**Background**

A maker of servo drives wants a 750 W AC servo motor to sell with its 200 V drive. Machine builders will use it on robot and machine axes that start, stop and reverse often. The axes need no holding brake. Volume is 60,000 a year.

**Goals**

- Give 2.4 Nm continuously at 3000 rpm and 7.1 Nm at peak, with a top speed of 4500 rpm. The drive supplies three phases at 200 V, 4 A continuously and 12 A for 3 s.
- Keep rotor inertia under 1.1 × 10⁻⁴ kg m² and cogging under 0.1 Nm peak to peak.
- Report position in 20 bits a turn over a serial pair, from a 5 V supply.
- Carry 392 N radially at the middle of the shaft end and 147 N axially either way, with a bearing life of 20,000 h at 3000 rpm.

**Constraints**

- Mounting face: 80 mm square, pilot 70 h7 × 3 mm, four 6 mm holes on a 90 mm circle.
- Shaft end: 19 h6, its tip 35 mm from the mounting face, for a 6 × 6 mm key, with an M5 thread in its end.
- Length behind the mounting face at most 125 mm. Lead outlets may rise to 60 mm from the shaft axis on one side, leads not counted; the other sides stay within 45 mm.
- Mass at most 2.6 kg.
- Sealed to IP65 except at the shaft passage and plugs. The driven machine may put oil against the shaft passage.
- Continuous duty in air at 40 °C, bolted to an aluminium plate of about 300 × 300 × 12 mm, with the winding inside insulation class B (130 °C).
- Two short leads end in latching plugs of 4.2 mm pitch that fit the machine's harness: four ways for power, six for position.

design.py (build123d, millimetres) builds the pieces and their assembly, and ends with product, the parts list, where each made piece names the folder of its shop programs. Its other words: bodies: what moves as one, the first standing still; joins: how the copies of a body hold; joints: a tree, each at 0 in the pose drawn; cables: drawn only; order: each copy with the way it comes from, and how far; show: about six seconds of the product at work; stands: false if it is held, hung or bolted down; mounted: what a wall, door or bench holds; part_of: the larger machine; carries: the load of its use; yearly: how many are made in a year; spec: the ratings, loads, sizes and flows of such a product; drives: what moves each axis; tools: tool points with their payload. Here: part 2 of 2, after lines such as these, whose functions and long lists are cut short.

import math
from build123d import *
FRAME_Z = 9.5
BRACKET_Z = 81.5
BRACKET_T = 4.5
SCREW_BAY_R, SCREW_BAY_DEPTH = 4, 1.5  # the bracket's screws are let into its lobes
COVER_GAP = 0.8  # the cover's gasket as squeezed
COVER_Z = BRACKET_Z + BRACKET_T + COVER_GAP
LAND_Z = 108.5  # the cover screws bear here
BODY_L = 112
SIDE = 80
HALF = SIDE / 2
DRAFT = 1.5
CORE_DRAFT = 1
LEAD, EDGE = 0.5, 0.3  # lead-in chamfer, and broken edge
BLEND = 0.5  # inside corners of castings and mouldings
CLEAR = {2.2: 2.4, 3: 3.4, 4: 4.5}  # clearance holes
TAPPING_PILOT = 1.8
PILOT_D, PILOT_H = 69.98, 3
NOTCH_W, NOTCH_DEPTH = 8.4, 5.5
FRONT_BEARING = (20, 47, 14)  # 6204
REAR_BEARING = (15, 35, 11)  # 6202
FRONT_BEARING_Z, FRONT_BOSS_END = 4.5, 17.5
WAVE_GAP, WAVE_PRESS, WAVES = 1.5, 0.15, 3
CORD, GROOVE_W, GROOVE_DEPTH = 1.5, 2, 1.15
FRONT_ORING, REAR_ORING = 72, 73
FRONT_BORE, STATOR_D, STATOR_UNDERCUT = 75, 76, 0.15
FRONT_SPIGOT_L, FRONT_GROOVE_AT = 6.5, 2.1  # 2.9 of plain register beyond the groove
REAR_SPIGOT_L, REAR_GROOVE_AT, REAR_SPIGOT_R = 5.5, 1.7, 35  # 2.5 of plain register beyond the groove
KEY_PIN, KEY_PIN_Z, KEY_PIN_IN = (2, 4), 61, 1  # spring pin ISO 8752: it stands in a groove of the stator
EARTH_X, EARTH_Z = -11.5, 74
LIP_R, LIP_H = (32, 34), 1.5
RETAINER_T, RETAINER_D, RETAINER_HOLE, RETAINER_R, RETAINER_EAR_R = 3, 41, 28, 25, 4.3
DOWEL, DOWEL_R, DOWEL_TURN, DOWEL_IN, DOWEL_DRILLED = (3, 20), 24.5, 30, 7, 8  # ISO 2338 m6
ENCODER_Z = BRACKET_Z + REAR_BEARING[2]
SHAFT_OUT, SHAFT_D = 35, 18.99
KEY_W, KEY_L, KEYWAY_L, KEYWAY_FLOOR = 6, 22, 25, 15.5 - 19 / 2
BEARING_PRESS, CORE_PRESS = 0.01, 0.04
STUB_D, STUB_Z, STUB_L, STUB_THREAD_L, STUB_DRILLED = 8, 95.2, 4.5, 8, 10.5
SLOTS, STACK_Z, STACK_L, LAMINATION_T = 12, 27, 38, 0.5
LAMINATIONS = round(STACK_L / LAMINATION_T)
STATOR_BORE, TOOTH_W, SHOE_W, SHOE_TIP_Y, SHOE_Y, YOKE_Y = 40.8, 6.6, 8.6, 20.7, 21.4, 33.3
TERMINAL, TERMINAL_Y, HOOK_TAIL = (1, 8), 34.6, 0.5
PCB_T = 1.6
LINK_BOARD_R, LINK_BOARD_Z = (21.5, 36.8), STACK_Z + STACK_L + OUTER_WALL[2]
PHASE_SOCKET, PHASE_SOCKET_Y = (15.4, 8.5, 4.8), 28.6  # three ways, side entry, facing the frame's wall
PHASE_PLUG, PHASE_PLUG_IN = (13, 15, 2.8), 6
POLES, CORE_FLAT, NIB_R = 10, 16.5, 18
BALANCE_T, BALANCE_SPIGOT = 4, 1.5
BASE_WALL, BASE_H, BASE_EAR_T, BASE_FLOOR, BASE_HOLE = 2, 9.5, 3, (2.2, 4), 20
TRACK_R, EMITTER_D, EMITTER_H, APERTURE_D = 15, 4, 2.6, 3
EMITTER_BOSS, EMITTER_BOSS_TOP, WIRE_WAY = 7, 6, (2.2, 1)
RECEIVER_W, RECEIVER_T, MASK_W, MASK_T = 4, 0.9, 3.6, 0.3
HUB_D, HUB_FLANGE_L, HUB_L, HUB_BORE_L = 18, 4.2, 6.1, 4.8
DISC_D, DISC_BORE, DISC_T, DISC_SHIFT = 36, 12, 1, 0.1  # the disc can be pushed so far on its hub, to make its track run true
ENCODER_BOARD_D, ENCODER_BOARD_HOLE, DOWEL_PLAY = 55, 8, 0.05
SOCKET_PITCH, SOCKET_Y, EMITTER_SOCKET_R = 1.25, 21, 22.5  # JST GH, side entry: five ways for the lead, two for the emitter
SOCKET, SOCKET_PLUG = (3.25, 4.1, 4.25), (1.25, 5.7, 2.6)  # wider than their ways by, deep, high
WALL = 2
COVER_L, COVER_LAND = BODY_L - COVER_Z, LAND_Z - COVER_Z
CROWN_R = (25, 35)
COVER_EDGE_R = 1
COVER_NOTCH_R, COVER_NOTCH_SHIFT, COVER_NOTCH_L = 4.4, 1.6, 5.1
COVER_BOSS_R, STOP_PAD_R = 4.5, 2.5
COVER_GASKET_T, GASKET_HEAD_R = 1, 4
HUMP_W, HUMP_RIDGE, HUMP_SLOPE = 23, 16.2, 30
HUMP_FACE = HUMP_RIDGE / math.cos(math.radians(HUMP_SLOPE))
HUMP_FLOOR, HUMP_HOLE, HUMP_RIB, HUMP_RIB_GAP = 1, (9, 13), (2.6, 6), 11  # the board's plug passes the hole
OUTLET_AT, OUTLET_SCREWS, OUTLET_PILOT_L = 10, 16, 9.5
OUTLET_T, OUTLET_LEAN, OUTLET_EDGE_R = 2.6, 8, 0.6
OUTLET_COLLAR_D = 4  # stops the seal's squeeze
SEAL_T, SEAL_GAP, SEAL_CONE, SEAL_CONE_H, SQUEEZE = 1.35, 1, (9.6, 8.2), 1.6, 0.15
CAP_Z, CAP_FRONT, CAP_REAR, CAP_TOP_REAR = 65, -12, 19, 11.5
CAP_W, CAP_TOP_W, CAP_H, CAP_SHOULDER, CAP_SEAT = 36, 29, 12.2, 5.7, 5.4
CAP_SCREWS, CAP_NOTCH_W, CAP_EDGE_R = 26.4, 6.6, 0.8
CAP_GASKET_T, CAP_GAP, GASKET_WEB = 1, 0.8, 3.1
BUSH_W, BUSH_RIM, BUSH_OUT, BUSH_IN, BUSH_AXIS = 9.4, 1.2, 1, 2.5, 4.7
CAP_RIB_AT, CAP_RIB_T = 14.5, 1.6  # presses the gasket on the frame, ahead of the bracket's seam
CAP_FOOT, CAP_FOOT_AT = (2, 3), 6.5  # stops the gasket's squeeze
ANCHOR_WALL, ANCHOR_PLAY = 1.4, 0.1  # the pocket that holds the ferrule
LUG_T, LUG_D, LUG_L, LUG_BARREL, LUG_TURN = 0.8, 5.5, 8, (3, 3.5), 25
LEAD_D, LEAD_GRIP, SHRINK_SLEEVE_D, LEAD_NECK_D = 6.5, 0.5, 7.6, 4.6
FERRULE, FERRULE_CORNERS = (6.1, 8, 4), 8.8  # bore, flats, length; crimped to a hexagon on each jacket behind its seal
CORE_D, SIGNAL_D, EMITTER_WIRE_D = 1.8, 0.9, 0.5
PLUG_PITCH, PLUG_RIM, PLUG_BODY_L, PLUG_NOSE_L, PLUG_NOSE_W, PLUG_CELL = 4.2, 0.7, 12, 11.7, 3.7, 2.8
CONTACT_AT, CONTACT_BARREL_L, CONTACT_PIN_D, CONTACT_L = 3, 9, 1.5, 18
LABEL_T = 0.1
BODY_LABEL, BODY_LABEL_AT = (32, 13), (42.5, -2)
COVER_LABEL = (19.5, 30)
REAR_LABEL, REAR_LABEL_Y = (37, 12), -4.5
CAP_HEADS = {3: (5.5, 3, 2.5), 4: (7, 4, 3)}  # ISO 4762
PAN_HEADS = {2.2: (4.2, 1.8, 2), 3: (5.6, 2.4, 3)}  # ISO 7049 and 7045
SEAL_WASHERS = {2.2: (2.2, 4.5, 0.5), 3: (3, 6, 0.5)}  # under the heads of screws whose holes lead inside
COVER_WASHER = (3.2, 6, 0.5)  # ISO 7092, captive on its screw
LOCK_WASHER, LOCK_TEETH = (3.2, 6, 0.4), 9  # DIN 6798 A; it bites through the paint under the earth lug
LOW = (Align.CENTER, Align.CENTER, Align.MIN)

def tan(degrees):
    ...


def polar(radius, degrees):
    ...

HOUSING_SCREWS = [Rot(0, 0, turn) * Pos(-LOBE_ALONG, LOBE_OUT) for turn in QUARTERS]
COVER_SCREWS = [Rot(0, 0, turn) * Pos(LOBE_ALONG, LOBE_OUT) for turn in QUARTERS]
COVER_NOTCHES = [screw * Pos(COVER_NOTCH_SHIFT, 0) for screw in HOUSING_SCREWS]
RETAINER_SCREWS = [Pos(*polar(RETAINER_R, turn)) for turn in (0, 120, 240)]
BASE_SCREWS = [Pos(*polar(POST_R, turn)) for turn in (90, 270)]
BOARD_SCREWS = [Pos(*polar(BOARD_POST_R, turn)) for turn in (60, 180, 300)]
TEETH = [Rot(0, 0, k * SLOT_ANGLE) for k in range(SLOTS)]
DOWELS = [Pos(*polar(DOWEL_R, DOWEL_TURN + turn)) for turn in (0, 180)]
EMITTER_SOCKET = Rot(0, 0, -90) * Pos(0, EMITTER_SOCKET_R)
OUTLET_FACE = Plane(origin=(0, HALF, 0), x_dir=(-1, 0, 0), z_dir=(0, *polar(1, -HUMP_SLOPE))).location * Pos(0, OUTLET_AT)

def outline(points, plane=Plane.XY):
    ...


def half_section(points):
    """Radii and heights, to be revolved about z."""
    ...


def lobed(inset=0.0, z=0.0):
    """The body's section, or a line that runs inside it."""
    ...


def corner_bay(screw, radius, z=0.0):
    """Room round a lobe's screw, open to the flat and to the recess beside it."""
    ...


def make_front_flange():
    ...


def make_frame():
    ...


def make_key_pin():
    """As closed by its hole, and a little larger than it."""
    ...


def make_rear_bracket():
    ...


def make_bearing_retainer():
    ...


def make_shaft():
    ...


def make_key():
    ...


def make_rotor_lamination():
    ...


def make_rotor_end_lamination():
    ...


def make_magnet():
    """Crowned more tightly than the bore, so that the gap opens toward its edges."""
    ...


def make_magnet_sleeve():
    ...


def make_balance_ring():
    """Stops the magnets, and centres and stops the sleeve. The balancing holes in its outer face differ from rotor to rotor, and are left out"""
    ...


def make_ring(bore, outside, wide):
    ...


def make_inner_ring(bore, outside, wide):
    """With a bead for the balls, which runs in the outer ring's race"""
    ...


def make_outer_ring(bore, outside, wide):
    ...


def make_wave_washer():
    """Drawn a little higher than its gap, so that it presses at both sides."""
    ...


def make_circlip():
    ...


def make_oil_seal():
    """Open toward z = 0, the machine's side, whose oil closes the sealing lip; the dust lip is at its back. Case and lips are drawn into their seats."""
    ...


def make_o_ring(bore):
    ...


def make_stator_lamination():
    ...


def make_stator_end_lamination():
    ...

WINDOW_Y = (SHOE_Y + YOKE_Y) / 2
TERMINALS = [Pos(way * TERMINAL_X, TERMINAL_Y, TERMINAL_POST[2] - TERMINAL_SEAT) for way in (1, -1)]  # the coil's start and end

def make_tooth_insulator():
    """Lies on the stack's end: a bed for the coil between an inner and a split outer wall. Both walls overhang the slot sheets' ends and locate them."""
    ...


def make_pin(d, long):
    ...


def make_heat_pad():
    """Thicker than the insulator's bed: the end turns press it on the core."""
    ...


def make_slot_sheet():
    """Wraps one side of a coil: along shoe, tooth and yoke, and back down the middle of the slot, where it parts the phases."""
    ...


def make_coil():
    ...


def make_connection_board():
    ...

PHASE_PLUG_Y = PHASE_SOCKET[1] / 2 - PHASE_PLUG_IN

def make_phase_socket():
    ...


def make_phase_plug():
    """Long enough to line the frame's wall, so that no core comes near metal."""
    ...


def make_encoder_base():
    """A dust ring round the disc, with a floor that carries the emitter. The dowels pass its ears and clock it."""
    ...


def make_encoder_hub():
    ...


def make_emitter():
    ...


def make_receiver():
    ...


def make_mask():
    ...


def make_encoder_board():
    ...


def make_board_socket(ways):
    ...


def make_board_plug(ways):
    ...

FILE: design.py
# ---------------------------------------------------------------- Covers and outlets


def crown(wall=0.0):
    """The cover's rear face, or the room under it: flat in the middle, sloping to the screw lands."""
    back = wall * (COVER_L - COVER_LAND) / (CROWN_R[1] - CROWN_R[0]) / 2
    return half_section([(0, COVER_LAND - wall), (CROWN_R[1] - back, COVER_LAND - wall), (CROWN_R[0] - back, COVER_L - wall), (0, COVER_L - wall)])


def hump_height(z):
    return HALF + (HUMP_RIDGE - abs(z - HUMP_RIDGE)) * tan(HUMP_SLOPE)


def hump_plan(wall=0.0):
    """What lies between the hump's drafted cheeks."""
    corners = [(way * (HUMP_W / 2 - wall - z * tan(CORE_DRAFT)), z) for way, z in ((-1, 0), (1, 0), (1, COVER_L), (-1, COVER_L))]
    with BuildPart() as plan:
        extrude(outline(corners, Plane.XZ), amount=SIDE, both=True)
    return plan.part


def cover_skin():
    """The cover as a solid."""
    with BuildPart() as hump:
        side = [*[(hump_height(z), z) for z in (0, HUMP_RIDGE, COVER_L)], (0, COVER_L), (0, 0)]
        extrude(outline(side, Plane.YZ), amount=HUMP_W, both=True)
        add(hump_plan(), mode=Mode.INTERSECT)
    with BuildPart() as skin:
        loft([lobed(), lobed(COVER_LAND * tan(DRAFT), COVER_LAND)], ruled=True)
        fillet(skin.edges().group_by(Axis.Z)[-1], COVER_EDGE_R)
        revolve(crown(), Axis.Z)
        add(hump.part)
    return skin.part


def cover_room():
    """The room for the encoder, between the screw bosses and the walls round the notches."""
    deep = COVER_LAND - WALL
    with BuildPart() as room:
        loft([lobed(WALL), lobed(WALL + deep * tan(DRAFT), deep)], ruled=True)
        fillet(room.edges().group_by(Axis.Z)[-1], BLEND)
        for screws, radius in ((COVER_NOTCHES, COVER_NOTCH_R + WALL), (COVER_SCREWS, COVER_BOSS_R)):
            for screw in screws:
                loft([corner_bay(screw, radius), corner_bay(screw, radius + deep * tan(CORE_DRAFT), deep)], ruled=True, mode=Mode.SUBTRACT)
        revolve(half_section([(0, deep), (LIP_R[1] - LEAD, deep), (CROWN_R[0] - LEAD, COVER_L - WALL), (0, COVER_L - WALL)]), Axis.Z)
        with BuildSketch(Plane.XY.offset(deep - WALL)):
            Rectangle(HUMP_W - 2 * WALL - LEAD, HALF - WALL - deep * tan(DRAFT), align=(Align.CENTER, Align.MIN))
        extrude(amount=COVER_L - deep, taper=DRAFT)
    return room.part


def lobe_pocket(screw):
    deep = COVER_LAND - WALL
    with BuildPart() as pocket:
        loft([lobed(WALL), lobed(WALL + deep * tan(DRAFT), deep)], ruled=True)
        extrude(corner_bay(screw, COVER_NOTCH_R), amount=deep, taper=DRAFT, mode=Mode.INTERSECT)
    return pocket.part


def hump_pocket():
    """Hollows the hump from the front, behind the outlet, and leaves a rib on each cheek for the outlet's screws."""
    floor, end, lean = HALF + HUMP_FLOOR, COVER_L - WALL, CORE_DRAFT / 2
    roof = lambda z: hump_height(HUMP_RIDGE) - WALL / math.cos(math.radians(HUMP_SLOPE)) - (z - HUMP_RIDGE) * tan(HUMP_SLOPE)
    low, high = HUMP_RIB
    with BuildPart() as pocket:
        extrude(outline([(floor, 0), (floor + end * tan(lean), end), (roof(end), end), (roof(0), 0)], Plane.YZ), amount=HUMP_W, both=True)
        add(hump_plan(WALL), mode=Mode.INTERSECT)
        with BuildSketch(Plane.XY.offset(end)):
            with Locations((0, HALF + (low + high) / 2)), GridLocations(HUMP_RIB_GAP + HUMP_W / 2, 0, 2, 1):
                Rectangle(HUMP_W / 2, high - low)
        extrude(amount=end, dir=(0, 0, -1), taper=lean, mode=Mode.SUBTRACT)
    return pocket.part


# The lead's hole and the two screw holes, square to the hump's slope: place, diameter and depth
OUTLET_HOLES = [(OUTLET_FACE, *HUMP_HOLE), *[(OUTLET_FACE * Pos(way * OUTLET_SCREWS / 2, 0), TAPPING_PILOT, OUTLET_PILOT_L) for way in (1, -1)]]


def cover_moulding():
    with BuildPart() as cover:
        add(cover_skin())
        add(cover_room(), mode=Mode.SUBTRACT)
        add(hump_pocket(), mode=Mode.SUBTRACT)
        for screw in COVER_NOTCHES:
            extrude(corner_bay(screw, COVER_NOTCH_R), amount=COVER_NOTCH_L, taper=DRAFT, mode=Mode.SUBTRACT)
            # The lobe behind the notch is cored out
            add(lobe_pocket(screw), mode=Mode.SUBTRACT)
        # Pads that stop the gasket's squeeze
        with Locations(Pos(0, 0, -COVER_GAP)), Locations(*COVER_SCREWS):
            Cylinder(STOP_PAD_R, COVER_GAP, align=LOW)
            Cone(CLEAR[3] / 2 + 0.1, CLEAR[3] / 2 - 0.1, COVER_LAND + COVER_GAP, align=LOW, mode=Mode.SUBTRACT)
    return cover.part


def make_encoder_cover():
    with BuildPart() as cover:
        add(cover_moulding())
        for place, d, deep in OUTLET_HOLES:
            with Locations(place * Pos(0, 0, -deep)):
                Cylinder(d / 2, deep + LEAD, align=LOW, mode=Mode.SUBTRACT)
                Cone(d / 2, 0, d / 2 / tan(59), rotation=(180, 0, 0), align=LOW, mode=Mode.SUBTRACT)
    return cover.part


def make_cover_gasket():
    with BuildPart() as gasket:
        with BuildSketch() as sheet:
            add(lobed(0.1))
            for screws, radius in ((HOUSING_SCREWS, GASKET_HEAD_R), (COVER_SCREWS, STOP_PAD_R + 0.2)):
                for screw in screws:
                    add(corner_bay(screw, radius), mode=Mode.SUBTRACT)
            Circle(LIP_R[1] + 0.1, mode=Mode.SUBTRACT)
        extrude(amount=COVER_GASKET_T)
    return gasket.part


def outlet_block(low, high):
    """What lies between two heights over the hump's slope: upright in front, flush with the rear slope behind."""
    ends = lambda z: (z * tan(HUMP_SLOPE) - OUTLET_AT, HUMP_FACE - OUTLET_AT - z * tan(HUMP_SLOPE))
    with BuildPart() as block:
        for z in (low, high):
            front, rear = ends(z)
            with BuildSketch(Plane.XY.offset(z - low)):
                with Locations((0, (front + rear) / 2)):
                    RectangleRounded(HUMP_W - 0.2 - 2 * z * tan(OUTLET_LEAN), rear - front, 2 * OUTLET_EDGE_R)
        loft(ruled=True)
    return block.part


def make_encoder_outlet():
    with BuildPart() as outlet:
        add(outlet_block(SEAL_GAP, SEAL_GAP + OUTLET_T))
        fillet(outlet.edges().group_by(Axis.Z)[-1], OUTLET_EDGE_R)
        Hole(LEAD_D / 2 + 0.1)
        # A cone that closes the seal on the lead
        Cone(SEAL_CONE[0] / 2 - SQUEEZE, SEAL_CONE[1] / 2 - SQUEEZE, SEAL_CONE_H, align=LOW, mode=Mode.SUBTRACT)
        with Locations((0, 0, -SEAL_GAP)), GridLocations(OUTLET_SCREWS, 0, 2, 1):
            Cylinder(OUTLET_COLLAR_D / 2, SEAL_GAP, align=LOW)
            Hole(CLEAR[2.2] / 2)
    return outlet.part


def make_outlet_seal():
    with BuildPart() as seal:
        with BuildSketch():
            with Locations((0, HUMP_FACE / 2 - OUTLET_AT)):
                RectangleRounded(HUMP_W - 2 * EDGE, HUMP_FACE - 2 * LEAD, 2 * OUTLET_EDGE_R)
        extrude(amount=SEAL_T)
        with Locations((0, 0, SEAL_T)):
            Cone(SEAL_CONE[0] / 2, SEAL_CONE[1] / 2, SEAL_CONE_H, align=LOW)
        Hole((LEAD_D - LEAD_GRIP) / 2)
        with GridLocations(OUTLET_SCREWS, 0, 2, 1):
            Hole(OUTLET_COLLAR_D / 2)
    return seal.part


def cap_block(wall=0.0):
    """The power cap as a solid, or the room in it: x runs to the rear, z up from the gasket."""
    top, shoulder, lean = CAP_H - wall, CAP_SHOULDER - wall / 3, tan(DRAFT)
    half, front, rear = CAP_W / 2 - wall, CAP_FRONT + wall, CAP_REAR - wall
    right = [(half, 0), (half - shoulder * lean, shoulder), (CAP_TOP_W / 2 - wall / 2, top)]
    with BuildPart() as block:
        extrude(outline([*right, *[(-y, z) for y, z in reversed(right)]], Plane.YZ), amount=CAP_W, both=True)
        side = [(front, 0), (rear, 0), (rear - shoulder * lean, shoulder), (CAP_TOP_REAR - wall / 3, top), (front + top * lean, top)]
        extrude(outline(side, Plane.XZ), amount=CAP_W, both=True, mode=Mode.INTERSECT)
        fillet(block.edges() - block.edges().group_by(Axis.Z)[0], CAP_EDGE_R)
    return block.part


def screw_bays(wide, z=0.0):
    """Room round the cap's two screws, open to the sides."""
    with BuildSketch(Plane.XY.offset(z)) as sketch:
        with GridLocations(0, CAP_SCREWS + 2 * CAP_NOTCH_W, 1, 2):
            SlotCenterToCenter(2 * CAP_NOTCH_W, wide, rotation=90)
    return sketch.sketch


def arch(wide, radius, x):
    """The bush's outline, standing on the gasket."""
    foot = wide / 2 + BUSH_AXIS * tan(DRAFT)
    with BuildSketch(Plane.YZ.offset(x)) as sketch:
        with BuildLine():
            Polyline((-wide / 2, BUSH_AXIS), (-foot, 0), (foot, 0), (wide / 2, BUSH_AXIS))
            ThreePointArc((wide / 2, BUSH_AXIS), (0, BUSH_AXIS + radius), (-wide / 2, BUSH_AXIS))
        make_face()
    return sketch.sketch


ANCHOR_AT = CAP_FRONT + WALL + BUSH_IN
FERRULE_AT = ANCHOR_AT + ANCHOR_WALL
ANCHOR_L, ANCHOR_W = (size + ANCHOR_PLAY + 2 * ANCHOR_WALL for size in (FERRULE[2], FERRULE[1]))


def make_power_cap():
    with BuildPart() as room:
        add(cap_block(WALL))
        extrude(screw_bays(CAP_NOTCH_W + 2 * WALL, CAP_H), amount=CAP_H, dir=(0, 0, -1), taper=DRAFT, mode=Mode.SUBTRACT)
        foot_w, foot_l = CAP_FOOT
        with BuildSketch():
            with Locations((CAP_RIB_AT, 0)):
                Rectangle(CAP_RIB_T, CAP_W)
            with GridLocations(0, 2 * CAP_FOOT_AT + WALL / 2, 1, 2):
                Rectangle(foot_w, foot_l + WALL / 2)
        extrude(amount=CAP_H, taper=-CORE_DRAFT / 2, mode=Mode.SUBTRACT)
        # The lead's anchorage: two walls take the ferrule's pull and push, two cheeks its twist
        with BuildSketch():
            with Locations((ANCHOR_AT + ANCHOR_L / 2, 0)):
                Rectangle(ANCHOR_L, ANCHOR_W)
        extrude(amount=CAP_H, taper=-CORE_DRAFT / 2, mode=Mode.SUBTRACT)
        with BuildSketch(Plane.XY.offset(BUSH_AXIS + FERRULE_CORNERS / 2 + ANCHOR_PLAY)):
            with Locations((ANCHOR_AT + ANCHOR_L / 2, 0)):
                Rectangle(ANCHOR_L - 2 * ANCHOR_WALL, ANCHOR_W - 2 * ANCHOR_WALL)
        extrude(amount=BUSH_AXIS + FERRULE_CORNERS / 2 + ANCHOR_PLAY, dir=(0, 0, -1), taper=-CORE_DRAFT / 2)
        extrude(arch(LEAD_D + ANCHOR_PLAY, (LEAD_D + ANCHOR_PLAY) / 2, ANCHOR_AT - LEAD), amount=ANCHOR_L + 2 * LEAD, dir=(1, 0, 0))
    with BuildPart() as cap:
        add(cap_block())
        add(room.part, mode=Mode.SUBTRACT)
        with Locations((0, 0, -CAP_GAP)), GridLocations(0, 2 * CAP_FOOT_AT, 1, 2):
            Box(*CAP_FOOT, CAP_GAP, align=LOW)
        extrude(screw_bays(CAP_NOTCH_W + LEAD / 2, CAP_H), amount=CAP_H - CAP_SEAT, dir=(0, 0, -1), taper=CORE_DRAFT, mode=Mode.SUBTRACT)
        extrude(arch(BUSH_W, BUSH_W / 2, CAP_FRONT), amount=2 * WALL, dir=(1, 0, 0), mode=Mode.SUBTRACT)
        with GridLocations(0, CAP_SCREWS, 1, 2):
            Cone(CLEAR[3] / 2 + 0.1, CLEAR[3] / 2, CAP_SEAT, align=LOW, mode=Mode.SUBTRACT)
    return cap.part


def make_cap_gasket():
    long, middle = CAP_REAR - CAP_FRONT, (CAP_FRONT + CAP_REAR) / 2
    front, rear = CAP_FRONT + GASKET_WEB + BUSH_IN / 2, CAP_RIB_AT - CAP_RIB_T / 2 - LEAD
    with BuildPart() as gasket:
        with BuildSketch() as sheet:
            with Locations((middle, 0)):
                RectangleRounded(long, CAP_W, CAP_EDGE_R)
            with BuildSketch(mode=Mode.SUBTRACT) as window:
                with Locations(((front + rear) / 2, 0)):
                    Rectangle(rear - front, CAP_W - 2 * GASKET_WEB)
                add(screw_bays(CLEAR[3] + 2 * GASKET_WEB), mode=Mode.SUBTRACT)
                fillet([v for v in window.vertices() if abs(v.Y) > CAP_SCREWS / 2 + 1], LEAD)
            with GridLocations(0, CAP_SCREWS, 1, 2):
                Circle(CLEAR[3] / 2, mode=Mode.SUBTRACT)
        extrude(amount=CAP_GASKET_T)
    return gasket.part


def make_power_bush():
    """Fills the arch in the cap's front wall, with a rim at each side of it."""
    neck = BUSH_W + 2 * SQUEEZE
    with BuildPart() as bush:
        extrude(arch(neck, neck / 2, -BUSH_OUT), amount=BUSH_OUT + WALL + BUSH_IN, dir=(1, 0, 0))
        for x, long in ((-BUSH_OUT, BUSH_OUT), (WALL + SQUEEZE, BUSH_IN - SQUEEZE)):
            extrude(arch(BUSH_W + 2 * BUSH_RIM, CAP_H - WALL - BUSH_AXIS, x), amount=long, dir=(1, 0, 0))
        with Locations((0, 0, BUSH_AXIS)):
            Cylinder((LEAD_D - LEAD_GRIP) / 2, CAP_W, rotation=(0, 90, 0), mode=Mode.SUBTRACT)
    return bush.part


def make_ferrule():
    bore, flats, long = FERRULE
    with BuildPart() as ferrule:
        with BuildSketch():
            RegularPolygon(flats / 2, 6, major_radius=False)
            Circle(FERRULE_CORNERS / 2, mode=Mode.INTERSECT)
            Circle(bore / 2, mode=Mode.SUBTRACT)
        extrude(amount=long)
    return ferrule.part


def make_lock_washer():
    """As pressed flat"""
    bore, outside, thick = LOCK_WASHER
    with BuildPart() as washer:
        add(make_ring(*LOCK_WASHER))
        with PolarLocations(outside / 2, LOCK_TEETH):
            Box((outside - bore) / 2, EDGE, thick, align=LOW, mode=Mode.SUBTRACT)
    return washer.part


def make_earth_lug():
    d, long = LUG_BARREL
    with BuildPart() as lug:
        with BuildSketch():
            Circle(LUG_D / 2)
            Rectangle(LUG_L, d - 1, align=(Align.MIN, Align.CENTER))
            Circle(3.2 / 2, mode=Mode.SUBTRACT)
        extrude(amount=LUG_T)
        with Locations((LUG_L - long / 2, 0, d / 2 + 0.1)):
            Cylinder(d / 2, long, rotation=(0, 90, 0))
            Cylinder(CORE_D / 2, long, rotation=(0, 90, 0), mode=Mode.SUBTRACT)
    return lug.part


def plug_cells(columns):
    return [((k - (columns - 1) / 2) * PLUG_PITCH, row * PLUG_PITCH / 2) for row in (1, -1) for k in range(columns)]


def make_plug(columns):
    """Wires enter at z = 0; the noses are keyed by their bevels, and a latch lies on one side."""
    high = PLUG_PITCH + PLUG_RIM
    with BuildPart() as plug:
        Box(columns * PLUG_PITCH + 2 * PLUG_RIM, 2 * high, PLUG_BODY_L, align=LOW)
        for k, cell in enumerate(plug_cells(columns)):
            with BuildSketch(Plane.XY.offset(PLUG_BODY_L)) as nose:
                with Locations(cell):
                    Rectangle(PLUG_NOSE_W, PLUG_NOSE_W)
                if k % 3 == 0:
                    chamfer(nose.vertices().group_by(Axis.Y)[0], 0.8)
            extrude(amount=PLUG_NOSE_L)
        latch = [(0, 7), (1.4, 7), (2, 1), (3, 1), (2.4, 9), (2.4, 19), (1.6, 20.5), (0.6, 18), (1.4, 18), (1.4, 9), (0, 9)]
        extrude(outline([(high + y, z) for y, z in latch], Plane.YZ), amount=PLUG_NOSE_W / 2, both=True)
        with Locations(*plug_cells(columns)):
            Hole(PLUG_CELL / 2)
    return plug.part


def make_contact():
    barrel, pin = PLUG_CELL / 2 + BEARING_PRESS, CONTACT_PIN_D / 2
    with BuildPart() as contact:
        revolve(half_section([(CORE_D / 2, 0), (barrel, 0), (barrel, CONTACT_BARREL_L - 1), (pin, CONTACT_BARREL_L), (pin, CONTACT_L - 1), (pin / 3, CONTACT_L),
                              (0, CONTACT_L), (0, CONTACT_BARREL_L / 2), (CORE_D / 2, CONTACT_BARREL_L / 2)]), Axis.Z)
    return contact.part


def make_label(long, high):
    with BuildPart() as label:
        with BuildSketch():
            RectangleRounded(long, high, LEAD)
        extrude(amount=LABEL_T)
    return label.part


def make_body_label():
    return make_label(*BODY_LABEL)


def make_cover_label():
    return make_label(*COVER_LABEL)


def make_rear_label():
    return make_label(*REAR_LABEL)


# ---------------------------------------------------------------- Screws


def make_cap_screw(d, length):
    head, high, key = CAP_HEADS[d]
    tip = 0.12 * d
    with BuildPart() as screw:
        revolve(half_section([(0, -length), (d / 2 - tip, -length), (d / 2, tip - length), (d / 2, 0), (head / 2, 0), (head / 2, 0.9 * high), (0.45 * head, high), (0, high)]), Axis.Z)
        with BuildSketch(Plane.XY.offset(high)):
            RegularPolygon(key / 2, 6, major_radius=False)
        extrude(amount=-0.55 * high, mode=Mode.SUBTRACT)
    return screw.part


def make_pan_screw(d, length, pointed=False):
    head, high, cross = PAN_HEADS[d]
    tip_r, tip_l = (0.1 * d, 0.8 * d) if pointed else (0.38 * d, 0.12 * d)
    with BuildPart() as screw:
        revolve(half_section([(0, -length), (tip_r, -length), (d / 2, tip_l - length), (d / 2, 0), (head / 2, 0), (head / 2, high), (0, high)]), Axis.Z)
        fillet(screw.edges().group_by(Axis.Z)[-1], high / 2)
        with BuildSketch(Plane.XY.offset(high)):
            Rectangle(cross, cross / 4)
            Rectangle(cross / 4, cross)
        extrude(amount=-0.55 * high, mode=Mode.SUBTRACT)
    return screw.part


# ---------------------------------------------------------------- Places in the product: the shaft points to -x, the outlets up

MOTOR = Plane(origin=(0, 0, HALF), x_dir=(0, 1, 0), z_dir=(1, 0, 0)).location
FLIP = Rot(0, 180, 0)


def station(z):
    return MOTOR * Pos(0, 0, z)


SEGMENTS = [station(STACK_Z + STACK_L / 2) * tooth for tooth in TEETH]
TOOTH_ENDS = [segment * end * Pos(0, 0, STACK_L / 2) for segment in SEGMENTS for end in (Pos(), FLIP)]
TOOTH_SIDES = [segment * side * Pos(TOOTH_W / 2, WINDOW_Y) * Rot(0, 90, 0) for segment in SEGMENTS for side in (Pos(), FLIP)]
ROTOR_ENDS = [station(STACK_Z) * FLIP, station(STACK_Z + STACK_L)]
PHASE_HEADER = station(LINK_BOARD_Z + PCB_T) * Pos(0, PHASE_SOCKET_Y)
PHASE_MOUTH = PHASE_HEADER * Pos(0, PHASE_PLUG_Y + PHASE_PLUG[1], PHASE_SOCKET[2] / 2)
ENCODER = station(ENCODER_Z)
ENCODER_BOARD_TOP = ENCODER * Pos(0, 0, BASE_H + PCB_T)
BOARD_PLUG = ENCODER_BOARD_TOP * Pos(0, SOCKET_Y + 1 - SOCKET[1] / 2)
EMITTER_PLUG = ENCODER_BOARD_TOP * EMITTER_SOCKET * Pos(0, 1 - SOCKET[1] / 2)
RECEIVER = ENCODER * Pos(TRACK_R, 0, BASE_H - RECEIVER_T)
OUTLET = station(COVER_Z) * OUTLET_FACE
CAP = Pos(CAP_Z, 0, SIDE + CAP_GAP)
EARTH = Pos(EARTH_Z, EARTH_X, SIDE + LOCK_WASHER[2]) * Rot(0, 0, 90 + LUG_TURN)
CAP_SEATS = [CAP * Pos(0, way * CAP_SCREWS / 2, CAP_SEAT) for way in (1, -1)]
OUTLET_SEATS = [OUTLET * Pos(way * OUTLET_SCREWS / 2, 0, SEAL_GAP + OUTLET_T) for way in (1, -1)]
POWER_FERRULE = CAP * Pos(FERRULE_AT, 0, BUSH_AXIS) * Rot(0, 90, 0)
COVER_SIDE = Pos(COVER_Z, -HALF, HALF) * Rot(0, 0, DRAFT) * Rot(90, 0, 0)
POWER_PLUG = Pos(-100, 6, 25) * Rot(0, 0, 5) * Rot(-120, 0, 0) * Rot(0, 0, 180)
ENCODER_PLUG = Pos(-77, 19, 35) * Rot(-155, 0, 0) * Rot(0, 0, 230)
POWER_WAYS = [POWER_PLUG * Pos(*cell, CONTACT_AT) for cell in plug_cells(2)]
ENCODER_WAYS = [ENCODER_PLUG * Pos(*cell, CONTACT_AT) for cell in plug_cells(3)[:5]]

if __name__ == "__main__":
    stator_lamination, rotor_lamination = make_stator_lamination(), make_rotor_lamination()
    insulator, heat_pad, slot_sheet, coil = make_tooth_insulator(), make_heat_pad(), make_slot_sheet(), make_coil()
    stator_end, balance_ring, terminal, dowel = make_stator_end_lamination(), make_balance_ring(), make_pin(*TERMINAL), make_pin(DOWEL[0] + BEARING_PRESS, DOWEL[1])
    magnet, contact, ferrule, cover_washer = make_magnet(), make_contact(), make_ferrule(), make_ring(*COVER_WASHER)
    outlet_washer, cap_washer = make_ring(*SEAL_WASHERS[2.2]), make_ring(*SEAL_WASHERS[3])
    housing_screw, retainer_screw = make_cap_screw(4, 12), make_cap_screw(3, 8)
    cover_screw, cap_screw, encoder_screw = make_pan_screw(3, 30), make_pan_screw(3, 10), make_pan_screw(3, 8)
    outlet_screw, board_screw = make_pan_screw(2.2, 13, True), make_pan_screw(2.2, 9.5, True)
    assembly = Compound(children=[
        station(FRAME_Z) * make_frame(),  # Frame-1
        Pos(KEY_PIN_Z, 0, HALF + STATOR_D / 2 - KEY_PIN_IN) * make_key_pin(),  # Key pin-1
        MOTOR * make_front_flange(),  # Front flange-1
        station(BRACKET_Z) * make_rear_bracket(),  # Rear bracket-1
        *[station(NOTCH_DEPTH) * place * FLIP * housing_screw for place in HOUSING_SCREWS],  # Housing screw
        *[station(BRACKET_Z + BRACKET_T - SCREW_BAY_DEPTH) * place * housing_screw for place in HOUSING_SCREWS],  # Housing screw
        station(FRAME_Z + FRONT_GROOVE_AT) * make_o_ring(FRONT_ORING),  # Front O-ring-1
        station(BRACKET_Z - REAR_GROOVE_AT) * make_o_ring(REAR_ORING),  # Rear O-ring-1
        station(-PILOT_H) * make_oil_seal(),  # Oil seal-1
        station(FRONT_BEARING_Z - WAVE_GAP - WAVE_PRESS) * make_wave_washer(),  # Wave washer-1
        station(FRONT_BEARING_Z) * make_outer_ring(*FRONT_BEARING),  # Front bearing outer ring-1
        station(FRONT_BEARING_Z) * make_inner_ring(*FRONT_BEARING),  # Front bearing inner ring-1
        station(BRACKET_Z) * make_outer_ring(*REAR_BEARING),  # Rear bearing outer ring-1
        station(BRACKET_Z) * make_inner_ring(*REAR_BEARING),  # Rear bearing inner ring-1
        station(BRACKET_Z - RETAINER_T) * make_bearing_retainer(),  # Bearing retainer-1

        *[station(BRACKET_Z + BRACKET_T) * place * retainer_screw for place in RETAINER_SCREWS],  # Retainer screw
        station(ENCODER_Z) * make_circlip(),  # Circlip-1
        MOTOR * make_shaft(),  # Shaft-1
        Pos(KEYWAY_L - KEY_L / 2 - SHAFT_OUT, 0, HALF + KEYWAY_FLOOR) * make_key(),  # Key-1
        *[station(STACK_Z + k * LAMINATION_T) * rotor_lamination for k in range(LAMINATIONS - 1)],  # Rotor lamination
        station(STACK_Z + STACK_L - LAMINATION_T) * make_rotor_end_lamination(),  # Rotor end lamination-1
        *[end * balance_ring for end in ROTOR_ENDS],  # Balance ring
        *[station(STACK_Z) * Rot(0, 0, k * 360 / POLES) * magnet for k in range(POLES)],  # Magnet
        station(STACK_Z - BALANCE_SPIGOT) * make_magnet_sleeve(),  # Magnet sleeve-1
        *[segment * Pos(0, 0, k * LAMINATION_T - STACK_L / 2) * stator_lamination for segment in SEGMENTS for k in range(LAMINATIONS - 1)],  # Stator lamination
        *[segment * Pos(0, 0, STACK_L / 2 - LAMINATION_T) * stator_end for segment in SEGMENTS],  # Stator end lamination
        *[end * insulator for end in TOOTH_ENDS],  # Tooth insulator
        *[end * place * terminal for end in TOOTH_ENDS[::2] for place in TERMINALS],  # Terminal pin
        *[end * Pos(0, WINDOW_Y) * heat_pad for end in TOOTH_ENDS],  # Heat pad
        *[side * slot_sheet for side in TOOTH_SIDES],  # Slot sheet
        *[segment * coil for segment in SEGMENTS],  # Coil
        station(LINK_BOARD_Z) * make_connection_board(),  # Connection board-1
        PHASE_HEADER * make_phase_socket(),  # Phase socket-1
        PHASE_HEADER * Pos(0, PHASE_PLUG_Y) * make_phase_plug(),  # Phase plug-1
        *[ENCODER * place * Pos(0, 0, -DOWEL_IN) * dowel for place in DOWELS],  # Dowel
        ENCODER * make_encoder_base(),  # Encoder base-1
        *[ENCODER * place * Pos(0, 0, BASE_EAR_T) * encoder_screw for place in BASE_SCREWS],  # Encoder screw
        ENCODER * Pos(TRACK_R, 0, BASE_FLOOR[0]) * make_emitter(),  # Emitter-1
        RECEIVER * make_receiver(),  # Receiver-1
        RECEIVER * Pos(0, 0, -MASK_T) * make_mask(),  # Mask-1
        station(STUB_Z) * make_encoder_hub(),  # Encoder hub-1
        station(STUB_Z + HUB_FLANGE_L) * make_ring(DISC_BORE, DISC_D, DISC_T),  # Code disc-1
        station(STUB_Z + HUB_L) * encoder_screw,  # Encoder screw-3
        ENCODER * Pos(0, 0, BASE_H) * make_encoder_board(),  # Encoder board-1
        *[ENCODER_BOARD_TOP * place * board_screw for place in BOARD_SCREWS],  # Board screw
        ENCODER_BOARD_TOP * Pos(0, SOCKET_Y) * make_board_socket(5),  # Board socket-1
        BOARD_PLUG * make_board_plug(5),  # Board plug-1
        ENCODER_BOARD_TOP * EMITTER_SOCKET * make_board_socket(2),  # Emitter socket-1
        EMITTER_PLUG * make_board_plug(2),  # Emitter plug-1
        station(BRACKET_Z + BRACKET_T) * make_cover_gasket(),  # Cover gasket-1
        station(COVER_Z) * make_encoder_cover(),  # Encoder cover-1
        *[station(LAND_Z) * place * cover_washer for place in COVER_SCREWS],  # Cover washer
        *[station(LAND_Z + COVER_WASHER[2]) * place * cover_screw for place in COVER_SCREWS],  # Cover screw
        OUTLET * make_outlet_seal(),  # Outlet seal-1
        OUTLET * Pos(0, 0, SEAL_GAP) * make_encoder_outlet(),  # Encoder outlet-1
        *[seat * outlet_washer for seat in OUTLET_SEATS],  # Outlet washer
        *[seat * Pos(0, 0, SEAL_WASHERS[2.2][2]) * outlet_screw for seat in OUTLET_SEATS],  # Outlet screw
        *[place * ferrule for place in (POWER_FERRULE, OUTLET * Pos(0, 0, -FERRULE[2]))],  # Ferrule
        EARTH * Pos(0, 0, -LOCK_WASHER[2]) * make_lock_washer(),  # Lock washer-1
        EARTH * make_earth_lug(),  # Earth lug-1
        EARTH * Pos(0, 0, LUG_T) * make_pan_screw(3, 5),  # Earth screw-1
        Pos(CAP_Z, 0, SIDE) * make_cap_gasket(),  # Cap gasket-1
        CAP * Pos(CAP_FRONT, 0) * make_power_bush(),  # Power bush-1
        CAP * make_power_cap(),  # Power cap-1
        *[seat * cap_washer for seat in CAP_SEATS],  # Cap washer
        *[seat * Pos(0, 0, SEAL_WASHERS[3][2]) * cap_screw for seat in CAP_SEATS],  # Cap screw
        POWER_PLUG * make_plug(2),  # Power plug-1
        ENCODER_PLUG * make_plug(3),  # Encoder plug-1
        *[way * contact for way in POWER_WAYS + ENCODER_WAYS],  # Contact
        Pos(BODY_LABEL_AT[0], -HALF, HALF + BODY_LABEL_AT[1]) * Rot(90, 0, 0) * make_body_label(),  # Body label-1
        COVER_SIDE * Pos((COVER_LAND - COVER_EDGE_R) / 2, 0) * make_cover_label(),  # Cover label-1
        station(BODY_L) * Pos(0, REAR_LABEL_Y) * make_rear_label(),  # Rear label-1
    ])


# ---------------------------------------------------------------- Product


def copies(name, count, first=1):
    return [f"{name}-{k}" for k in range(first, first + count)]


def stack(segment):
    return [*copies("Stator lamination", LAMINATIONS - 1, segment * (LAMINATIONS - 1) + 1), f"Stator end lamination-{segment + 1}"]


def pair(name, segment):
    return copies(name, 2, 2 * segment + 1)


def way(place, direction):
    """A direction of a placed piece, in the product."""
    return list((place * Pos(*direction)).position - place.position)


def put(names, direction, travel):
    return {"put": [names] if isinstance(names, str) else names, "from": list(direction), "travel": travel}


FRONT, REAR, UP = (-1, 0, 0), (1, 0, 0), (0, 0, 1)
CORE = [*copies("Rotor lamination", LAMINATIONS - 1), "Rotor end lamination-1"]
MAGNETS = copies("Magnet", POLES)


def piled(names):
    """The die does this as it blanks, and gives out the finished pack."""
    return [{"put": names[:1]}, *[put(name, REAR, 2) for name in names[1:]]]


def wound_segment(k):
    """The slot sheets' long flaps are held open while the segment spins and takes its wire, and then close over the coil."""
    return {"group": f"segment {k + 1}", "steps": [
        *piled(stack(k)),
        *[put(name, side, 10) for name, side in zip(pair("Tooth insulator", k), (REAR, FRONT))],
        put(pair("Terminal pin", k), REAR, 10),
        *[put(name, side, 10) for name, side in zip(pair("Heat pad", k), (REAR, FRONT))],
        *[put(name, way(SEGMENTS[k], (side, 0, 0)), 10) for name, side in zip(pair("Slot sheet", k), (1, -1))],
        {"put": [f"Coil-{k + 1}"], "in_place": "wound"}]}


def segment_joins(k):
    """The die crimps the laminations together by their interlocks; what lies on them holds by varnish. A laser weld, 0.6 deep, runs down the outside of each seam of the closed ring."""
    sheets, (rear, front) = stack(k), pair("Tooth insulator", k)
    middle = sheets[LAMINATIONS // 2]
    return [*[[a, b, "crimp"] for a, b in zip(sheets, sheets[1:])],
            [rear, sheets[-1], "glue"], [front, sheets[0], "glue"],
            *[[pad, sheet, "glue"] for pad, sheet in zip(pair("Heat pad", k), (sheets[-1], sheets[0]))],
            *[[film, middle, "glue"] for film in pair("Slot sheet", k)],
            [f"Coil-{k + 1}", f"Slot sheet-{2 * k + 1}", "glue"], ["Connection board-1", rear, "glue"],
            *[join for pin in pair("Terminal pin", k) for join in ([pin, rear, "press"], [f"Coil-{k + 1}", pin, "solder"], [pin, "Connection board-1", "solder"])],
            [middle, stack((k + 1) % SLOTS)[LAMINATIONS // 2], "weld"]]


def made(folder, material, finish, **more):
    return {"folder": folder, "material": material, "finish": finish, **more}


def bought(name, material, finish, grams, **more):
    return {"bought": name, "material": material, "finish": finish, "grams": grams, **more}


def screw(name, finish="zinc steel"):
    return {"bought": name, "finish": finish}


def cable(d, finish, points, first=None, last=None):
    """A smooth run through points; first and last are its directions at the ends."""
    points = [Vector(p) for p in points]
    legs = [(b - a).normalized() for a, b in zip(points, points[1:])]
    spans = [(b - a).length for a, b in zip(points, points[1:])]
    ways = [Vector(first or legs[0]), *[u * q + v * p for u, v, p, q in zip(legs, legs[1:], spans, spans[1:])], Vector(last or legs[-1])]
    return {"d": d, "finish": finish, "through": [["stator", [round(c, 2) for c in p], [round(c, 3) for c in w.normalized()]] for p, w in zip(points, ways)]}


def spot(place, *point):
    return (place * Pos(*point)).position


def lead(route, sleeve, ways, colours, d):
    """A jacket, the shrunk sleeve and neck at its end, and its cores into the plug."""
    start, shoulder, end = route[-1], *sleeve
    heading = (Vector(end) - Vector(shoulder)).normalized()
    mouth = Plane(origin=end, x_dir=way(ways[0], (1, 0, 0)), z_dir=heading).location
    middle = sum((w.position for w in ways), Vector()) / len(ways)
    fan = [(w.position - middle) * (d / PLUG_PITCH) for w in ways]
    return [cable(LEAD_D, JACKET, route, last=Vector(shoulder) - Vector(route[-2])),
            cable(SHRINK_SLEEVE_D, JACKET, [start, shoulder]),
            cable(LEAD_NECK_D, JACKET, [shoulder, end]),
            *[cable(d, colour, [mouth.position + offset, spot(w, 0, 0, -CONTACT_AT - 1), spot(w, 0, 0, CONTACT_BARREL_L / 3)], heading, way(w, UP)) for w, offset, colour in zip(ways, fan, colours)]]


JACKET = "#2a2c2e rubber"
CORE_COLOURS = ("red plastic", "white plastic", "black plastic", "#8fb52a plastic")  # U, V, W, earth
SIGNAL_COLOURS = ("white plastic", "black plastic", "#8fb0d0 plastic", "#6a5a9c plastic", "grey plastic")  # 5 V, 0 V, PS, /PS, shield
LEAD_Z = SIDE + CAP_GAP + BUSH_AXIS
JACKET_END, CORE_BEND = CAP_Z + ANCHOR_AT + ANCHOR_L, 5.5
POWER_ROUTE = [(JACKET_END, 0, LEAD_Z), (48, 0, LEAD_Z), (25, 1, LEAD_Z), (-2, -1, 83.5), (-23, -15, 75), (-40, -32, 65), (-64, -39, 51), (-84, -27, 42)]
POWER_SLEEVE = [(-92, -17, 37), (-96, -7, 32)]
SIGNAL_JACKET_END = -5
ENCODER_ROUTE = [spot(OUTLET, 0, 0, SIGNAL_JACKET_END), spot(OUTLET, 0, 0, SEAL_GAP + OUTLET_T), (83, -1, 98), (66, 0, 102), (48, -2, 102), (24, -8, 97), (-1, -17, 91),
                 (-27, -27, 82), (-52, -26, 68), (-65, -13, 58)]
ENCODER_SLEEVE = [(-72, 1, 51), (-75, 8, 47)]


def phase_core(across, start, colour):
    """From the jacket's end under the cap, down into its way of the phase plug."""
    mouth, (y, z) = spot(PHASE_MOUTH, across, 0, 0), start
    fanned = (JACKET_END + CORE_BEND / 2, (y + across) / 2, z + LEAD)
    bend = [mouth + Vector(along - CORE_BEND, 0, up) for along, up in (polar(CORE_BEND, angle) for angle in (90, 45, 0))]
    return cable(CORE_D, colour, [(JACKET_END, y, z), fanned, *bend, spot(PHASE_MOUTH, across, PHASE_PLUG_IN - PHASE_PLUG[1], 0)], REAR)


def emitter_wire(side, colour):
    """Out under the base, round the board's rim, and into its way of the emitter's plug."""
    low, high, y = BASE_FLOOR[0] + WIRE_WAY[1] / 2, BASE_H + PCB_T + SOCKET[2] / 2, side * EMITTER_WIRE_D
    rim, r = ENCODER_BOARD_D / 2, (high - low) / 2
    loop = [spot(ENCODER, rim + x, y, low + r + z) for x, z in (polar(r, a) for a in range(-90, 91, 45))]
    return cable(EMITTER_WIRE_D, colour, [spot(ENCODER, TRACK_R + EMITTER_D / 2, y, low), spot(ENCODER, rim - 2, y, low), *loop,
                                          spot(EMITTER_PLUG, -side * SOCKET_PITCH / 2, SOCKET_PLUG[1] - 2, SOCKET[2] / 2)])


BUNDLE = CORE_D / 2 + 0.05
# The earth core lies in a loop round the phases, so that it would be the last to come taut.
EARTH_LOOP = [(67.5, -1.5, 88.5), (71.5, 2.5, 90), (73.5, 7.5, 88.5), (73.5, 9, 85), (71.5, 6.5, 82), (70, 1.5, 81.7)]
CABLES = [
    *lead(POWER_ROUTE, POWER_SLEEVE, POWER_WAYS, CORE_COLOURS, CORE_D),
    *lead(ENCODER_ROUTE, ENCODER_SLEEVE, ENCODER_WAYS, SIGNAL_COLOURS, SIGNAL_D),
    *[phase_core(*core) for core in zip((PLUG_PITCH, 0, -PLUG_PITCH), ((BUNDLE, LEAD_Z - BUNDLE), (BUNDLE, LEAD_Z + BUNDLE), (-BUNDLE, LEAD_Z - BUNDLE)), CORE_COLOURS)],
    cable(CORE_D, CORE_COLOURS[3], [(JACKET_END, -BUNDLE, LEAD_Z + BUNDLE), *EARTH_LOOP, *[spot(EARTH, x, 0, LUG_BARREL[0] / 2 + 0.1) for x in (LUG_L, LUG_L - LUG_BARREL[1])]], REAR),
    *[cable(SIGNAL_D, colour, [spot(OUTLET, k * SIGNAL_D, 0, SIGNAL_JACKET_END), spot(OUTLET, k * SIGNAL_D, 0, -HUMP_HOLE[1]),
                               spot(BOARD_PLUG, -k * SOCKET_PITCH, SOCKET_PLUG[1] + 1, SOCKET[2] / 2), spot(BOARD_PLUG, -k * SOCKET_PITCH, SOCKET_PLUG[1] - 2, SOCKET[2] / 2)])
      for k, colour in zip(range(-2, 3), SIGNAL_COLOURS)],
    emitter_wire(1, "red plastic"),
    emitter_wire(-1, "black plastic"),
]

SILVER, BLACK = "#a6a8aa paint", "#26282a plastic"
POWER_PLUG_NAME = "4-way latching plug, 4.2 pitch, 600 V 9 A, with crimp pins"
ENCODER_PLUG_NAME = "6-way latching plug, 4.2 pitch, with crimp pins"

product = {
    "name": "AC servo motor 750 W",
    "yearly": 60000,
    "pieces": {
        "Front flange": made("front_flange", "aluminium A380", SILVER),
        "Frame": made("frame", "aluminium 6063-T6", SILVER),
        "Rear bracket": made("rear_bracket", "aluminium A380", SILVER),
        "Bearing retainer": made("bearing_retainer", "structural steel S355", "zinc steel"),
        "Shaft": made("shaft", "steel C45", "steel"),
        "Rotor lamination": made("rotor_lamination", "electrical steel M400-50A", "steel"),
        "Rotor end lamination": made("rotor_end_lamination", "electrical steel M400-50A", "steel"),
        "Balance ring": made("balance_ring", "aluminium 6061-T6", "aluminium"),
        "Magnet sleeve": made("magnet_sleeve", "stainless steel 304", "stainless steel"),
        "Stator lamination": made("stator_lamination", "electrical steel M400-50A", "steel"),
        "Stator end lamination": made("stator_end_lamination", "electrical steel M400-50A", "steel"),
        "Tooth insulator": made("tooth_insulator", "PBT-GF30 V0", "#e8e0c8 plastic"),
        "Heat pad": made("heat_pad", "silicone", "grey rubber"),  # alumina-filled gap pad, 3 W/m K
        "Slot sheet": made("slot_sheet", "PET", "white plastic"),
        "Coil": made("coil", "copper", "copper", flexible=True),  # enamelled wire, soft while it is wound and hard once varnished
        "Connection board": made("connection_board", "FR4", "green plastic"),
        "Encoder base": made("encoder_base", "PPS-GF40", BLACK),
        "Encoder hub": made("encoder_hub", "aluminium 6061-T6", "aluminium"),
        "Encoder board": made("encoder_board", "FR4", "green plastic"),
        "Encoder cover": made("encoder_cover", "PBT-GF30 V0", BLACK),
        "Cover gasket": made("cover_gasket", "rubber NBR", "black rubber"),
        "Encoder outlet": made("encoder_outlet", "PBT-GF30 V0", BLACK),
        "Outlet seal": made("outlet_seal", "rubber NBR", "black rubber"),
        "Power cap": made("power_cap", "PBT-GF30 V0", BLACK),
        "Cap gasket": made("cap_gasket", "silicone", "light grey rubber"),
        "Power bush": made("power_bush", "rubber NBR", "black rubber"),
        "Body label": made("body_label", "PET", "#c4c6c4 plastic"),
        "Cover label": made("cover_label", "PET", "#c4c6c4 plastic"),
        "Rear label": made("rear_label", "PET", "#c4c6c4 plastic"),
        # Both bearings are sealed and greased for life; balls, cage and seals count with the rings
        "Front bearing outer ring": {"bought": "BEARING 6204", "grams": 72},
        "Front bearing inner ring": {"bought": "BEARING 6204", "grams": 34},
        "Rear bearing outer ring": {"bought": "BEARING 6202", "grams": 31},
        "Rear bearing inner ring": {"bought": "BEARING 6202", "grams": 14},
        "Front O-ring": {"bought": f"ORING {FRONT_ORING}x{CORD}"},
        "Rear O-ring": {"bought": f"ORING {REAR_ORING}x{CORD}"},
        "Oil seal": bought("shaft seal TC 20 x 32 x 5", "rubber NBR", "black rubber", 5),
        "Wave washer": bought("wave washer 39 x 46 x 0.5 for bearing 6204, free height 3, 70 N at 1.5", "spring steel", "blackened steel", 1.8, flexible=True),
        "Circlip": bought("circlip DIN 471 15 x 1", "spring steel", "blackened steel", 0.7, flexible=True),
        "Key": bought("parallel key DIN 6885 A 6 x 6 x 22", "steel C45", "steel", 5.8),
        "Magnet": bought("NdFeB magnet N48SH, loaf 38 x 10 x 3.2, crown R15", "neodymium", "nickel", 8.3),
        "Code disc": bought("chrome-on-glass code disc 36 x 12 x 1, 512 lines and commutation tracks", "glass", "clear", 2.3),
        "Mask": bought("chrome-on-glass encoder reticle 3.6 x 3.6 x 0.3", "glass", "clear", 0.01),
        "Receiver": bought("photodiode array with amplifiers, optical QFN 4 x 4", "PC", "black plastic", 0.04),
        "Emitter": bought("infrared LED 850 nm 20 mA with collimating lens, 4 mm, on two wires", "PC", "clear", 0.1),
        "Board socket": bought("JST GH socket SM05B-GHS-TB", "PA6", "white plastic", 0.3),
        "Board plug": bought("JST GH plug GHR-05V-S", "PBT-GF30", "white plastic", 0.2),
        "Emitter socket": bought("JST GH socket SM02B-GHS-TB", "PA6", "white plastic", 0.17),
        "Emitter plug": bought("JST GH plug GHR-02V-S", "PBT-GF30", "white plastic", 0.1),
        "Phase socket": bought("3-way keyed board socket, side entry, low profile, 4.2 pitch, 600 V 9 A", "PA6", "white plastic", 0.8),
        "Phase plug": bought("3-way keyed plug, low profile, 4.2 pitch, 600 V 9 A, with crimp contacts", "PA6", "white plastic", 0.9),
        "Terminal pin": bought("bobbin terminal pin 1 x 8, tinned, with a star-swaged foot", "phosphor bronze", "tin", 0.055),
        "Key pin": bought("spring pin ISO 8752 2 x 4", "spring steel", "blackened steel", 0.06),
        "Dowel": {"bought": f"ISO2338 {DOWEL[0]}x{DOWEL[1]}"},
        "Cover washer": bought("washer ISO 7092 3, captive", "steel DC01", "blackened steel", 0.08),
        "Earth lug": bought("ring lug M3 for the earth core of 0.75 mm2", "copper", "tin", 0.3),
        "Lock washer": bought("serrated lock washer DIN 6798 A 3.2", "spring steel", "zinc steel", 0.06),
        "Ferrule": bought("hexagon crimp ferrule for a jacket of 6.5", "brass C260", "tin", 0.85),
        "Cap washer": bought("nylon sealing washer 3 x 6 x 0.5", "PA6", "black plastic", 0.012),
        "Outlet washer": bought("nylon sealing washer 2.2 x 4.5 x 0.5", "PA6", "black plastic", 0.007),
        "Power plug": bought(POWER_PLUG_NAME, "PA6", "#dcdcd0 plastic", 1.5),
        "Encoder plug": bought(ENCODER_PLUG_NAME, "PA6", "#dcdcd0 plastic", 2.1),
        "Contact": bought("crimp pin 1.5 mm, 9 A", "brass C260", "tin", 0.2),
        "Housing screw": screw("ISO4762 M4x12", "blackened steel"),
        "Retainer screw": screw("ISO4762 M3x8"),
        "Cover screw": screw("ISO7045 M3x30", "blackened steel"),
        "Cap screw": screw("ISO7045 M3x10", "blackened steel"),
        "Encoder screw": screw("ISO7045 M3x8"),
        "Earth screw": screw("ISO7045 M3x5"),
        "Outlet screw": screw("TAPPING 2.2x13", "blackened steel"),
        "Board screw": screw("TAPPING 2.2x9.5"),
    },
    "bodies": {
        "stator": ["Frame-1"],
        "rotor": ["Shaft-1", "Key-1", *CORE, *MAGNETS, "Magnet sleeve-1", *copies("Balance ring", 2), "Front bearing inner ring-1", "Rear bearing inner ring-1",
                  "Circlip-1", "Encoder hub-1", "Code disc-1", "Encoder screw-3"],
    },
    "joins": [
        *[join for k in range(SLOTS) for join in segment_joins(k)],
        [stack(0)[LAMINATIONS // 2], "Frame-1", "press"],
        ["Key pin-1", "Frame-1", "press"],
        *[[a, b, "crimp"] for a, b in zip(CORE, CORE[1:])],
        *[[sheet, "Shaft-1", "press"] for sheet in (CORE[LAMINATIONS // 10], CORE[LAMINATIONS // 2], CORE[-2])],
        # Each magnet clings to the core between two nibs, and is glued to all its laminations too
        *[[name, CORE[LAMINATIONS // 2], "magnet"] for name in MAGNETS],
        *[[name, "Magnet sleeve-1", "glue"] for name in MAGNETS],
        *[join for ring in copies("Balance ring", 2) for join in ([ring, "Shaft-1", "press"], [ring, "Magnet sleeve-1", "glue"])],
        ["Front bearing inner ring-1", "Shaft-1", "press"],
        ["Rear bearing inner ring-1", "Shaft-1", "press"],
        ["Circlip-1", "Shaft-1", "snap"],
        ["Key-1", "Shaft-1", "press"],  # tight between its flanks only
        ["Oil seal-1", "Front flange-1", "press"],
        *[[name, "Rear bracket-1", "press"] for name in copies("Dowel", 2)],
        ["Encoder hub-1", "Shaft-1", "press"],
        ["Code disc-1", "Encoder hub-1", "glue"],
        ["Emitter-1", "Encoder base-1", "glue"],
        ["Mask-1", "Receiver-1", "glue"],
        *[[name, "Encoder board-1", "solder"] for name in ("Receiver-1", "Board socket-1", "Emitter socket-1")],
        ["Phase socket-1", "Connection board-1", "solder"],
        # The boards' plugs and the contacts are held by latches and lances of their own, and the contacts are crimped on their cores
        *[[f"{name} plug-1", f"{name} socket-1", "press"] for name in ("Board", "Emitter", "Phase")],
        *[[name, "Power plug-1", "press"] for name in copies("Contact", 4)],
        *[[name, "Encoder plug-1", "press"] for name in copies("Contact", 5, 5)],
        # Thread locker, which also seals the cap's threads
        *[[name, "Frame-1", "glue"] for name in copies("Housing screw", 8) + copies("Cap screw", 2)],
        *[[name, "Rear bracket-1", "glue"] for name in copies("Cover screw", 4) + copies("Encoder screw", 2)],
        *[[name, "Bearing retainer-1", "glue"] for name in copies("Retainer screw", 3)],
        ["Encoder screw-3", "Shaft-1", "glue"],
        ["Body label-1", "Frame-1", "glue"],
        ["Cover label-1", "Encoder cover-1", "glue"],
        ["Rear label-1", "Encoder cover-1", "glue"],
    ],
    "joints": [{"name": "shaft", "type": "hinge", "on": "stator", "moves": "rotor", "at": [0, 0, HALF], "axis": [1, 0, 0]}],
    # With its magnets at 90 C the motor gives 2.5 Nm at 4 A and 7.1 Nm at 12 A; cold, it generates 186 V at 4500 rpm and cogs by 0.05 Nm from peak to peak.
    "drives": [{"joint": "shaft", "by": ["Coil-1", "Magnet-1"], "rated": 2.4, "peak": 7.1, "speed": 4500 * 6, "brake": False}],
    # Rails, both from the servo drive, which is a unit of its own and holds the fuses, the stop circuit and the overload protection:
    # - 3 x 200 V, 4 A rated, 12 A for 3 s: power plug 1 U, 2 V, 3 W -> cores of 0.75 mm2 -> phase plug -> connection board -> four coils a phase, in star.
    #   Plug 4, earth -> ring lug on the frame.
    # - 5 V, 0.15 A: encoder plug -> board plug -> 3.3 V regulator -> receiver, processor, memory and line driver; the emitter hangs on
    #   two wires with a plug of their own. The position goes out on the pair PS, /PS; the fifth way is the shield.
    # There is no brake, fan or temperature sensor.
    "cables": CABLES,
    "tools": [{"on": "Shaft-1", "at": [-SHAFT_OUT / 2, 0, HALF], "payload_kg": 40}],  # 392 N across the middle of the shaft's end
    "stands": False,
    "mounted": ["Front flange-1"],
    "part_of": "servo axis of a robot or machine",
    "carries": [{"on": ["Shaft-1"], "newtons": 392}],
    "spec": {
        "grams": 2300,
        "volts": 200,
        "watts": 750,
        "ip": 65,
        "mates": [["Front flange-1", "PCD 90"], ["Shaft-1", "M5"]],
        "loads": [{"on": "Shaft-1", "newtons": 392, "way": [0, 0, -1], "at": [-SHAFT_OUT / 2, 0, HALF]},
                  {"on": "Shaft-1", "newtons": 147, "way": [-1, 0, 0], "at": [-SHAFT_OUT, 0, HALF]},
                  {"joint": "shaft", "newton_metres": 7.1}],
    },
    "order": [
        *[wound_segment(k) for k in range(SLOTS)],
        {"group": "links", "steps": [{"put": ["Connection board-1"]}, put("Phase socket-1", REAR, 10)]},
        # The ring is closed on a mandrel and welded before the board goes on. Once soldered, it is surge tested, dipped in varnish and baked, with its socket capped.
        {"group": "stator", "steps": [{"put": ["@segment 1"]}, *[put(f"@segment {k + 1}", REAR, 60) for k in range(1, SLOTS)], put("@links", REAR, 10)]},
        # The frame is at 200 C; its key pin leads the stator in, so that the socket comes under the plug's way.
        {"group": "wound frame", "steps": [{"put": ["Frame-1"]}, put("Key pin-1", UP, 10), put("@stator", REAR, 70)]},
        {"group": "core", "steps": piled(CORE)},
        # Before the bearing goes on, the rotor is balanced to G2.5 (1.7 g mm a plane) by holes in its rings: one of 4 x 3 takes out 1.7 g mm.
        {"group": "rotor", "steps": [
            {"put": ["Shaft-1"]}, put("Balance ring-1", REAR, 80), put("@core", REAR, 80),
            *[put(name, way(MOTOR, (*polar(1, k * 360 / POLES), 0)), 10) for k, name in enumerate(MAGNETS)],
            put("Magnet sleeve-1", REAR, 80), put("Balance ring-2", REAR, 40), put(["Front bearing inner ring-1", "Front bearing outer ring-1"], FRONT, 60)]},
        {"group": "rear end", "steps": [
            {"put": ["Rear bracket-1"]}, put(copies("Dowel", 2), REAR, 10), put(["Rear bearing inner ring-1", "Rear bearing outer ring-1"], FRONT, 20),
            put("Bearing retainer-1", FRONT, 10), put(copies("Retainer screw", 3), REAR, 20), put("Rear O-ring-1", FRONT, 10)]},
        {"group": "housing", "steps": [{"put": ["@wound frame"]}, put("@rear end", REAR, 25), put(copies("Housing screw", 4, 5), REAR, 20)]},
        # The shaft's drive end stands in a close sleeve, with its tip on the anvil. The housing comes down on guides, and a tube
        # presses on the rear bearing's inner ring alone. The hub is pressed on the same anvil.
        {"group": "motor", "steps": [
            {"put": ["@rotor"]}, put("@housing", REAR, 95), put("Circlip-1", REAR, 10), put("Encoder hub-1", REAR, 10), put("Encoder screw-3", REAR, 15)]},
        {"group": "base", "steps": [{"put": ["Encoder base-1"]}, put("Emitter-1", FRONT, 10)]},
        # A die bonder sets the mask on the receiver within 0.01 and 0.1 degree of its place between the board's two dowel holes.
        {"group": "board", "steps": [{"put": ["Encoder board-1"]}, put(["Board socket-1", "Emitter socket-1"], REAR, 10), put("Receiver-1", FRONT, 10), put("Mask-1", FRONT, 10)]},
        {"put": ["Front flange-1"]},
        put("Front O-ring-1", REAR, 15),
        put("Wave washer-1", REAR, 20),
        put("@motor", REAR, 60),
        put(copies("Housing screw", 4), FRONT, 20),
        put("Oil seal-1", FRONT, 40),
        put("Key-1", UP, 10),
        # Each lead comes finished, with its seal, ferrule, plugs and lug on it
        put("Cap gasket-1", UP, 10),
        put("Phase plug-1", UP, 20),
        put("Lock washer-1", UP, 10),
        put("Earth lug-1", UP, 10),
        put("Earth screw-1", UP, 10),
        put("Power bush-1", UP, 15),
        put("Ferrule-1", UP, 15),
        put("Power cap-1", UP, 15),
        put(copies("Cap washer", 2), UP, 10),
        put(copies("Cap screw", 2), UP, 20),
        put("@base", REAR, 20),
        put(copies("Encoder screw", 2), REAR, 20),
        # While the shaft turns under a microscope, the disc is pushed until its track runs true within 0.003 (0.7 arcmin). With direct current in
        # two phases it is turned to the magnets, and its glue is then set by ultraviolet light.
        put("Code disc-1", REAR, 10),
        put("@board", REAR, 10),
        put(copies("Board screw", 3), REAR, 10),
        put("Emitter plug-1", way(EMITTER_PLUG, (0, 1, 0)), 10),
        put("Board plug-1", UP, 10),
        put("Cover gasket-1", REAR, 25),
        put("Encoder cover-1", REAR, 30),
        put(copies("Cover washer", 4), REAR, 5),
        put(copies("Cover screw", 4), REAR, 35),
        put("Ferrule-2", way(OUTLET, UP), 5),
        put("Outlet seal-1", way(OUTLET, UP), 15),
        {"put": ["Encoder outlet-1"], "path": [way(OUTLET, (0, 0, OUTLET_T)), [0, 0, 15]]},
        put(copies("Outlet washer", 2), way(OUTLET, UP), 5),
        put(copies("Outlet screw", 2), way(OUTLET, UP), 15),
        put(["Body label-1", "Cover label-1"], (0, -1, 0), 5),
        put("Rear label-1", REAR, 5),
        put("Power plug-1", UP, 20),
        put(copies("Contact", 4), way(POWER_PLUG, (0, 0, -1)), 22),
        put("Encoder plug-1", UP, 20),
        put(copies("Contact", 5, 5), way(ENCODER_PLUG, (0, 0, -1)), 22),
    ],
    "show": [{"move": {"shaft": 90}, "seconds": 0.8}, {"move": {"shaft": 180}, "seconds": 0.8}, {"move": {"shaft": -180}, "seconds": 1.4},
             {"move": {"shaft": 1080}, "seconds": 3, "steady": True}],
}
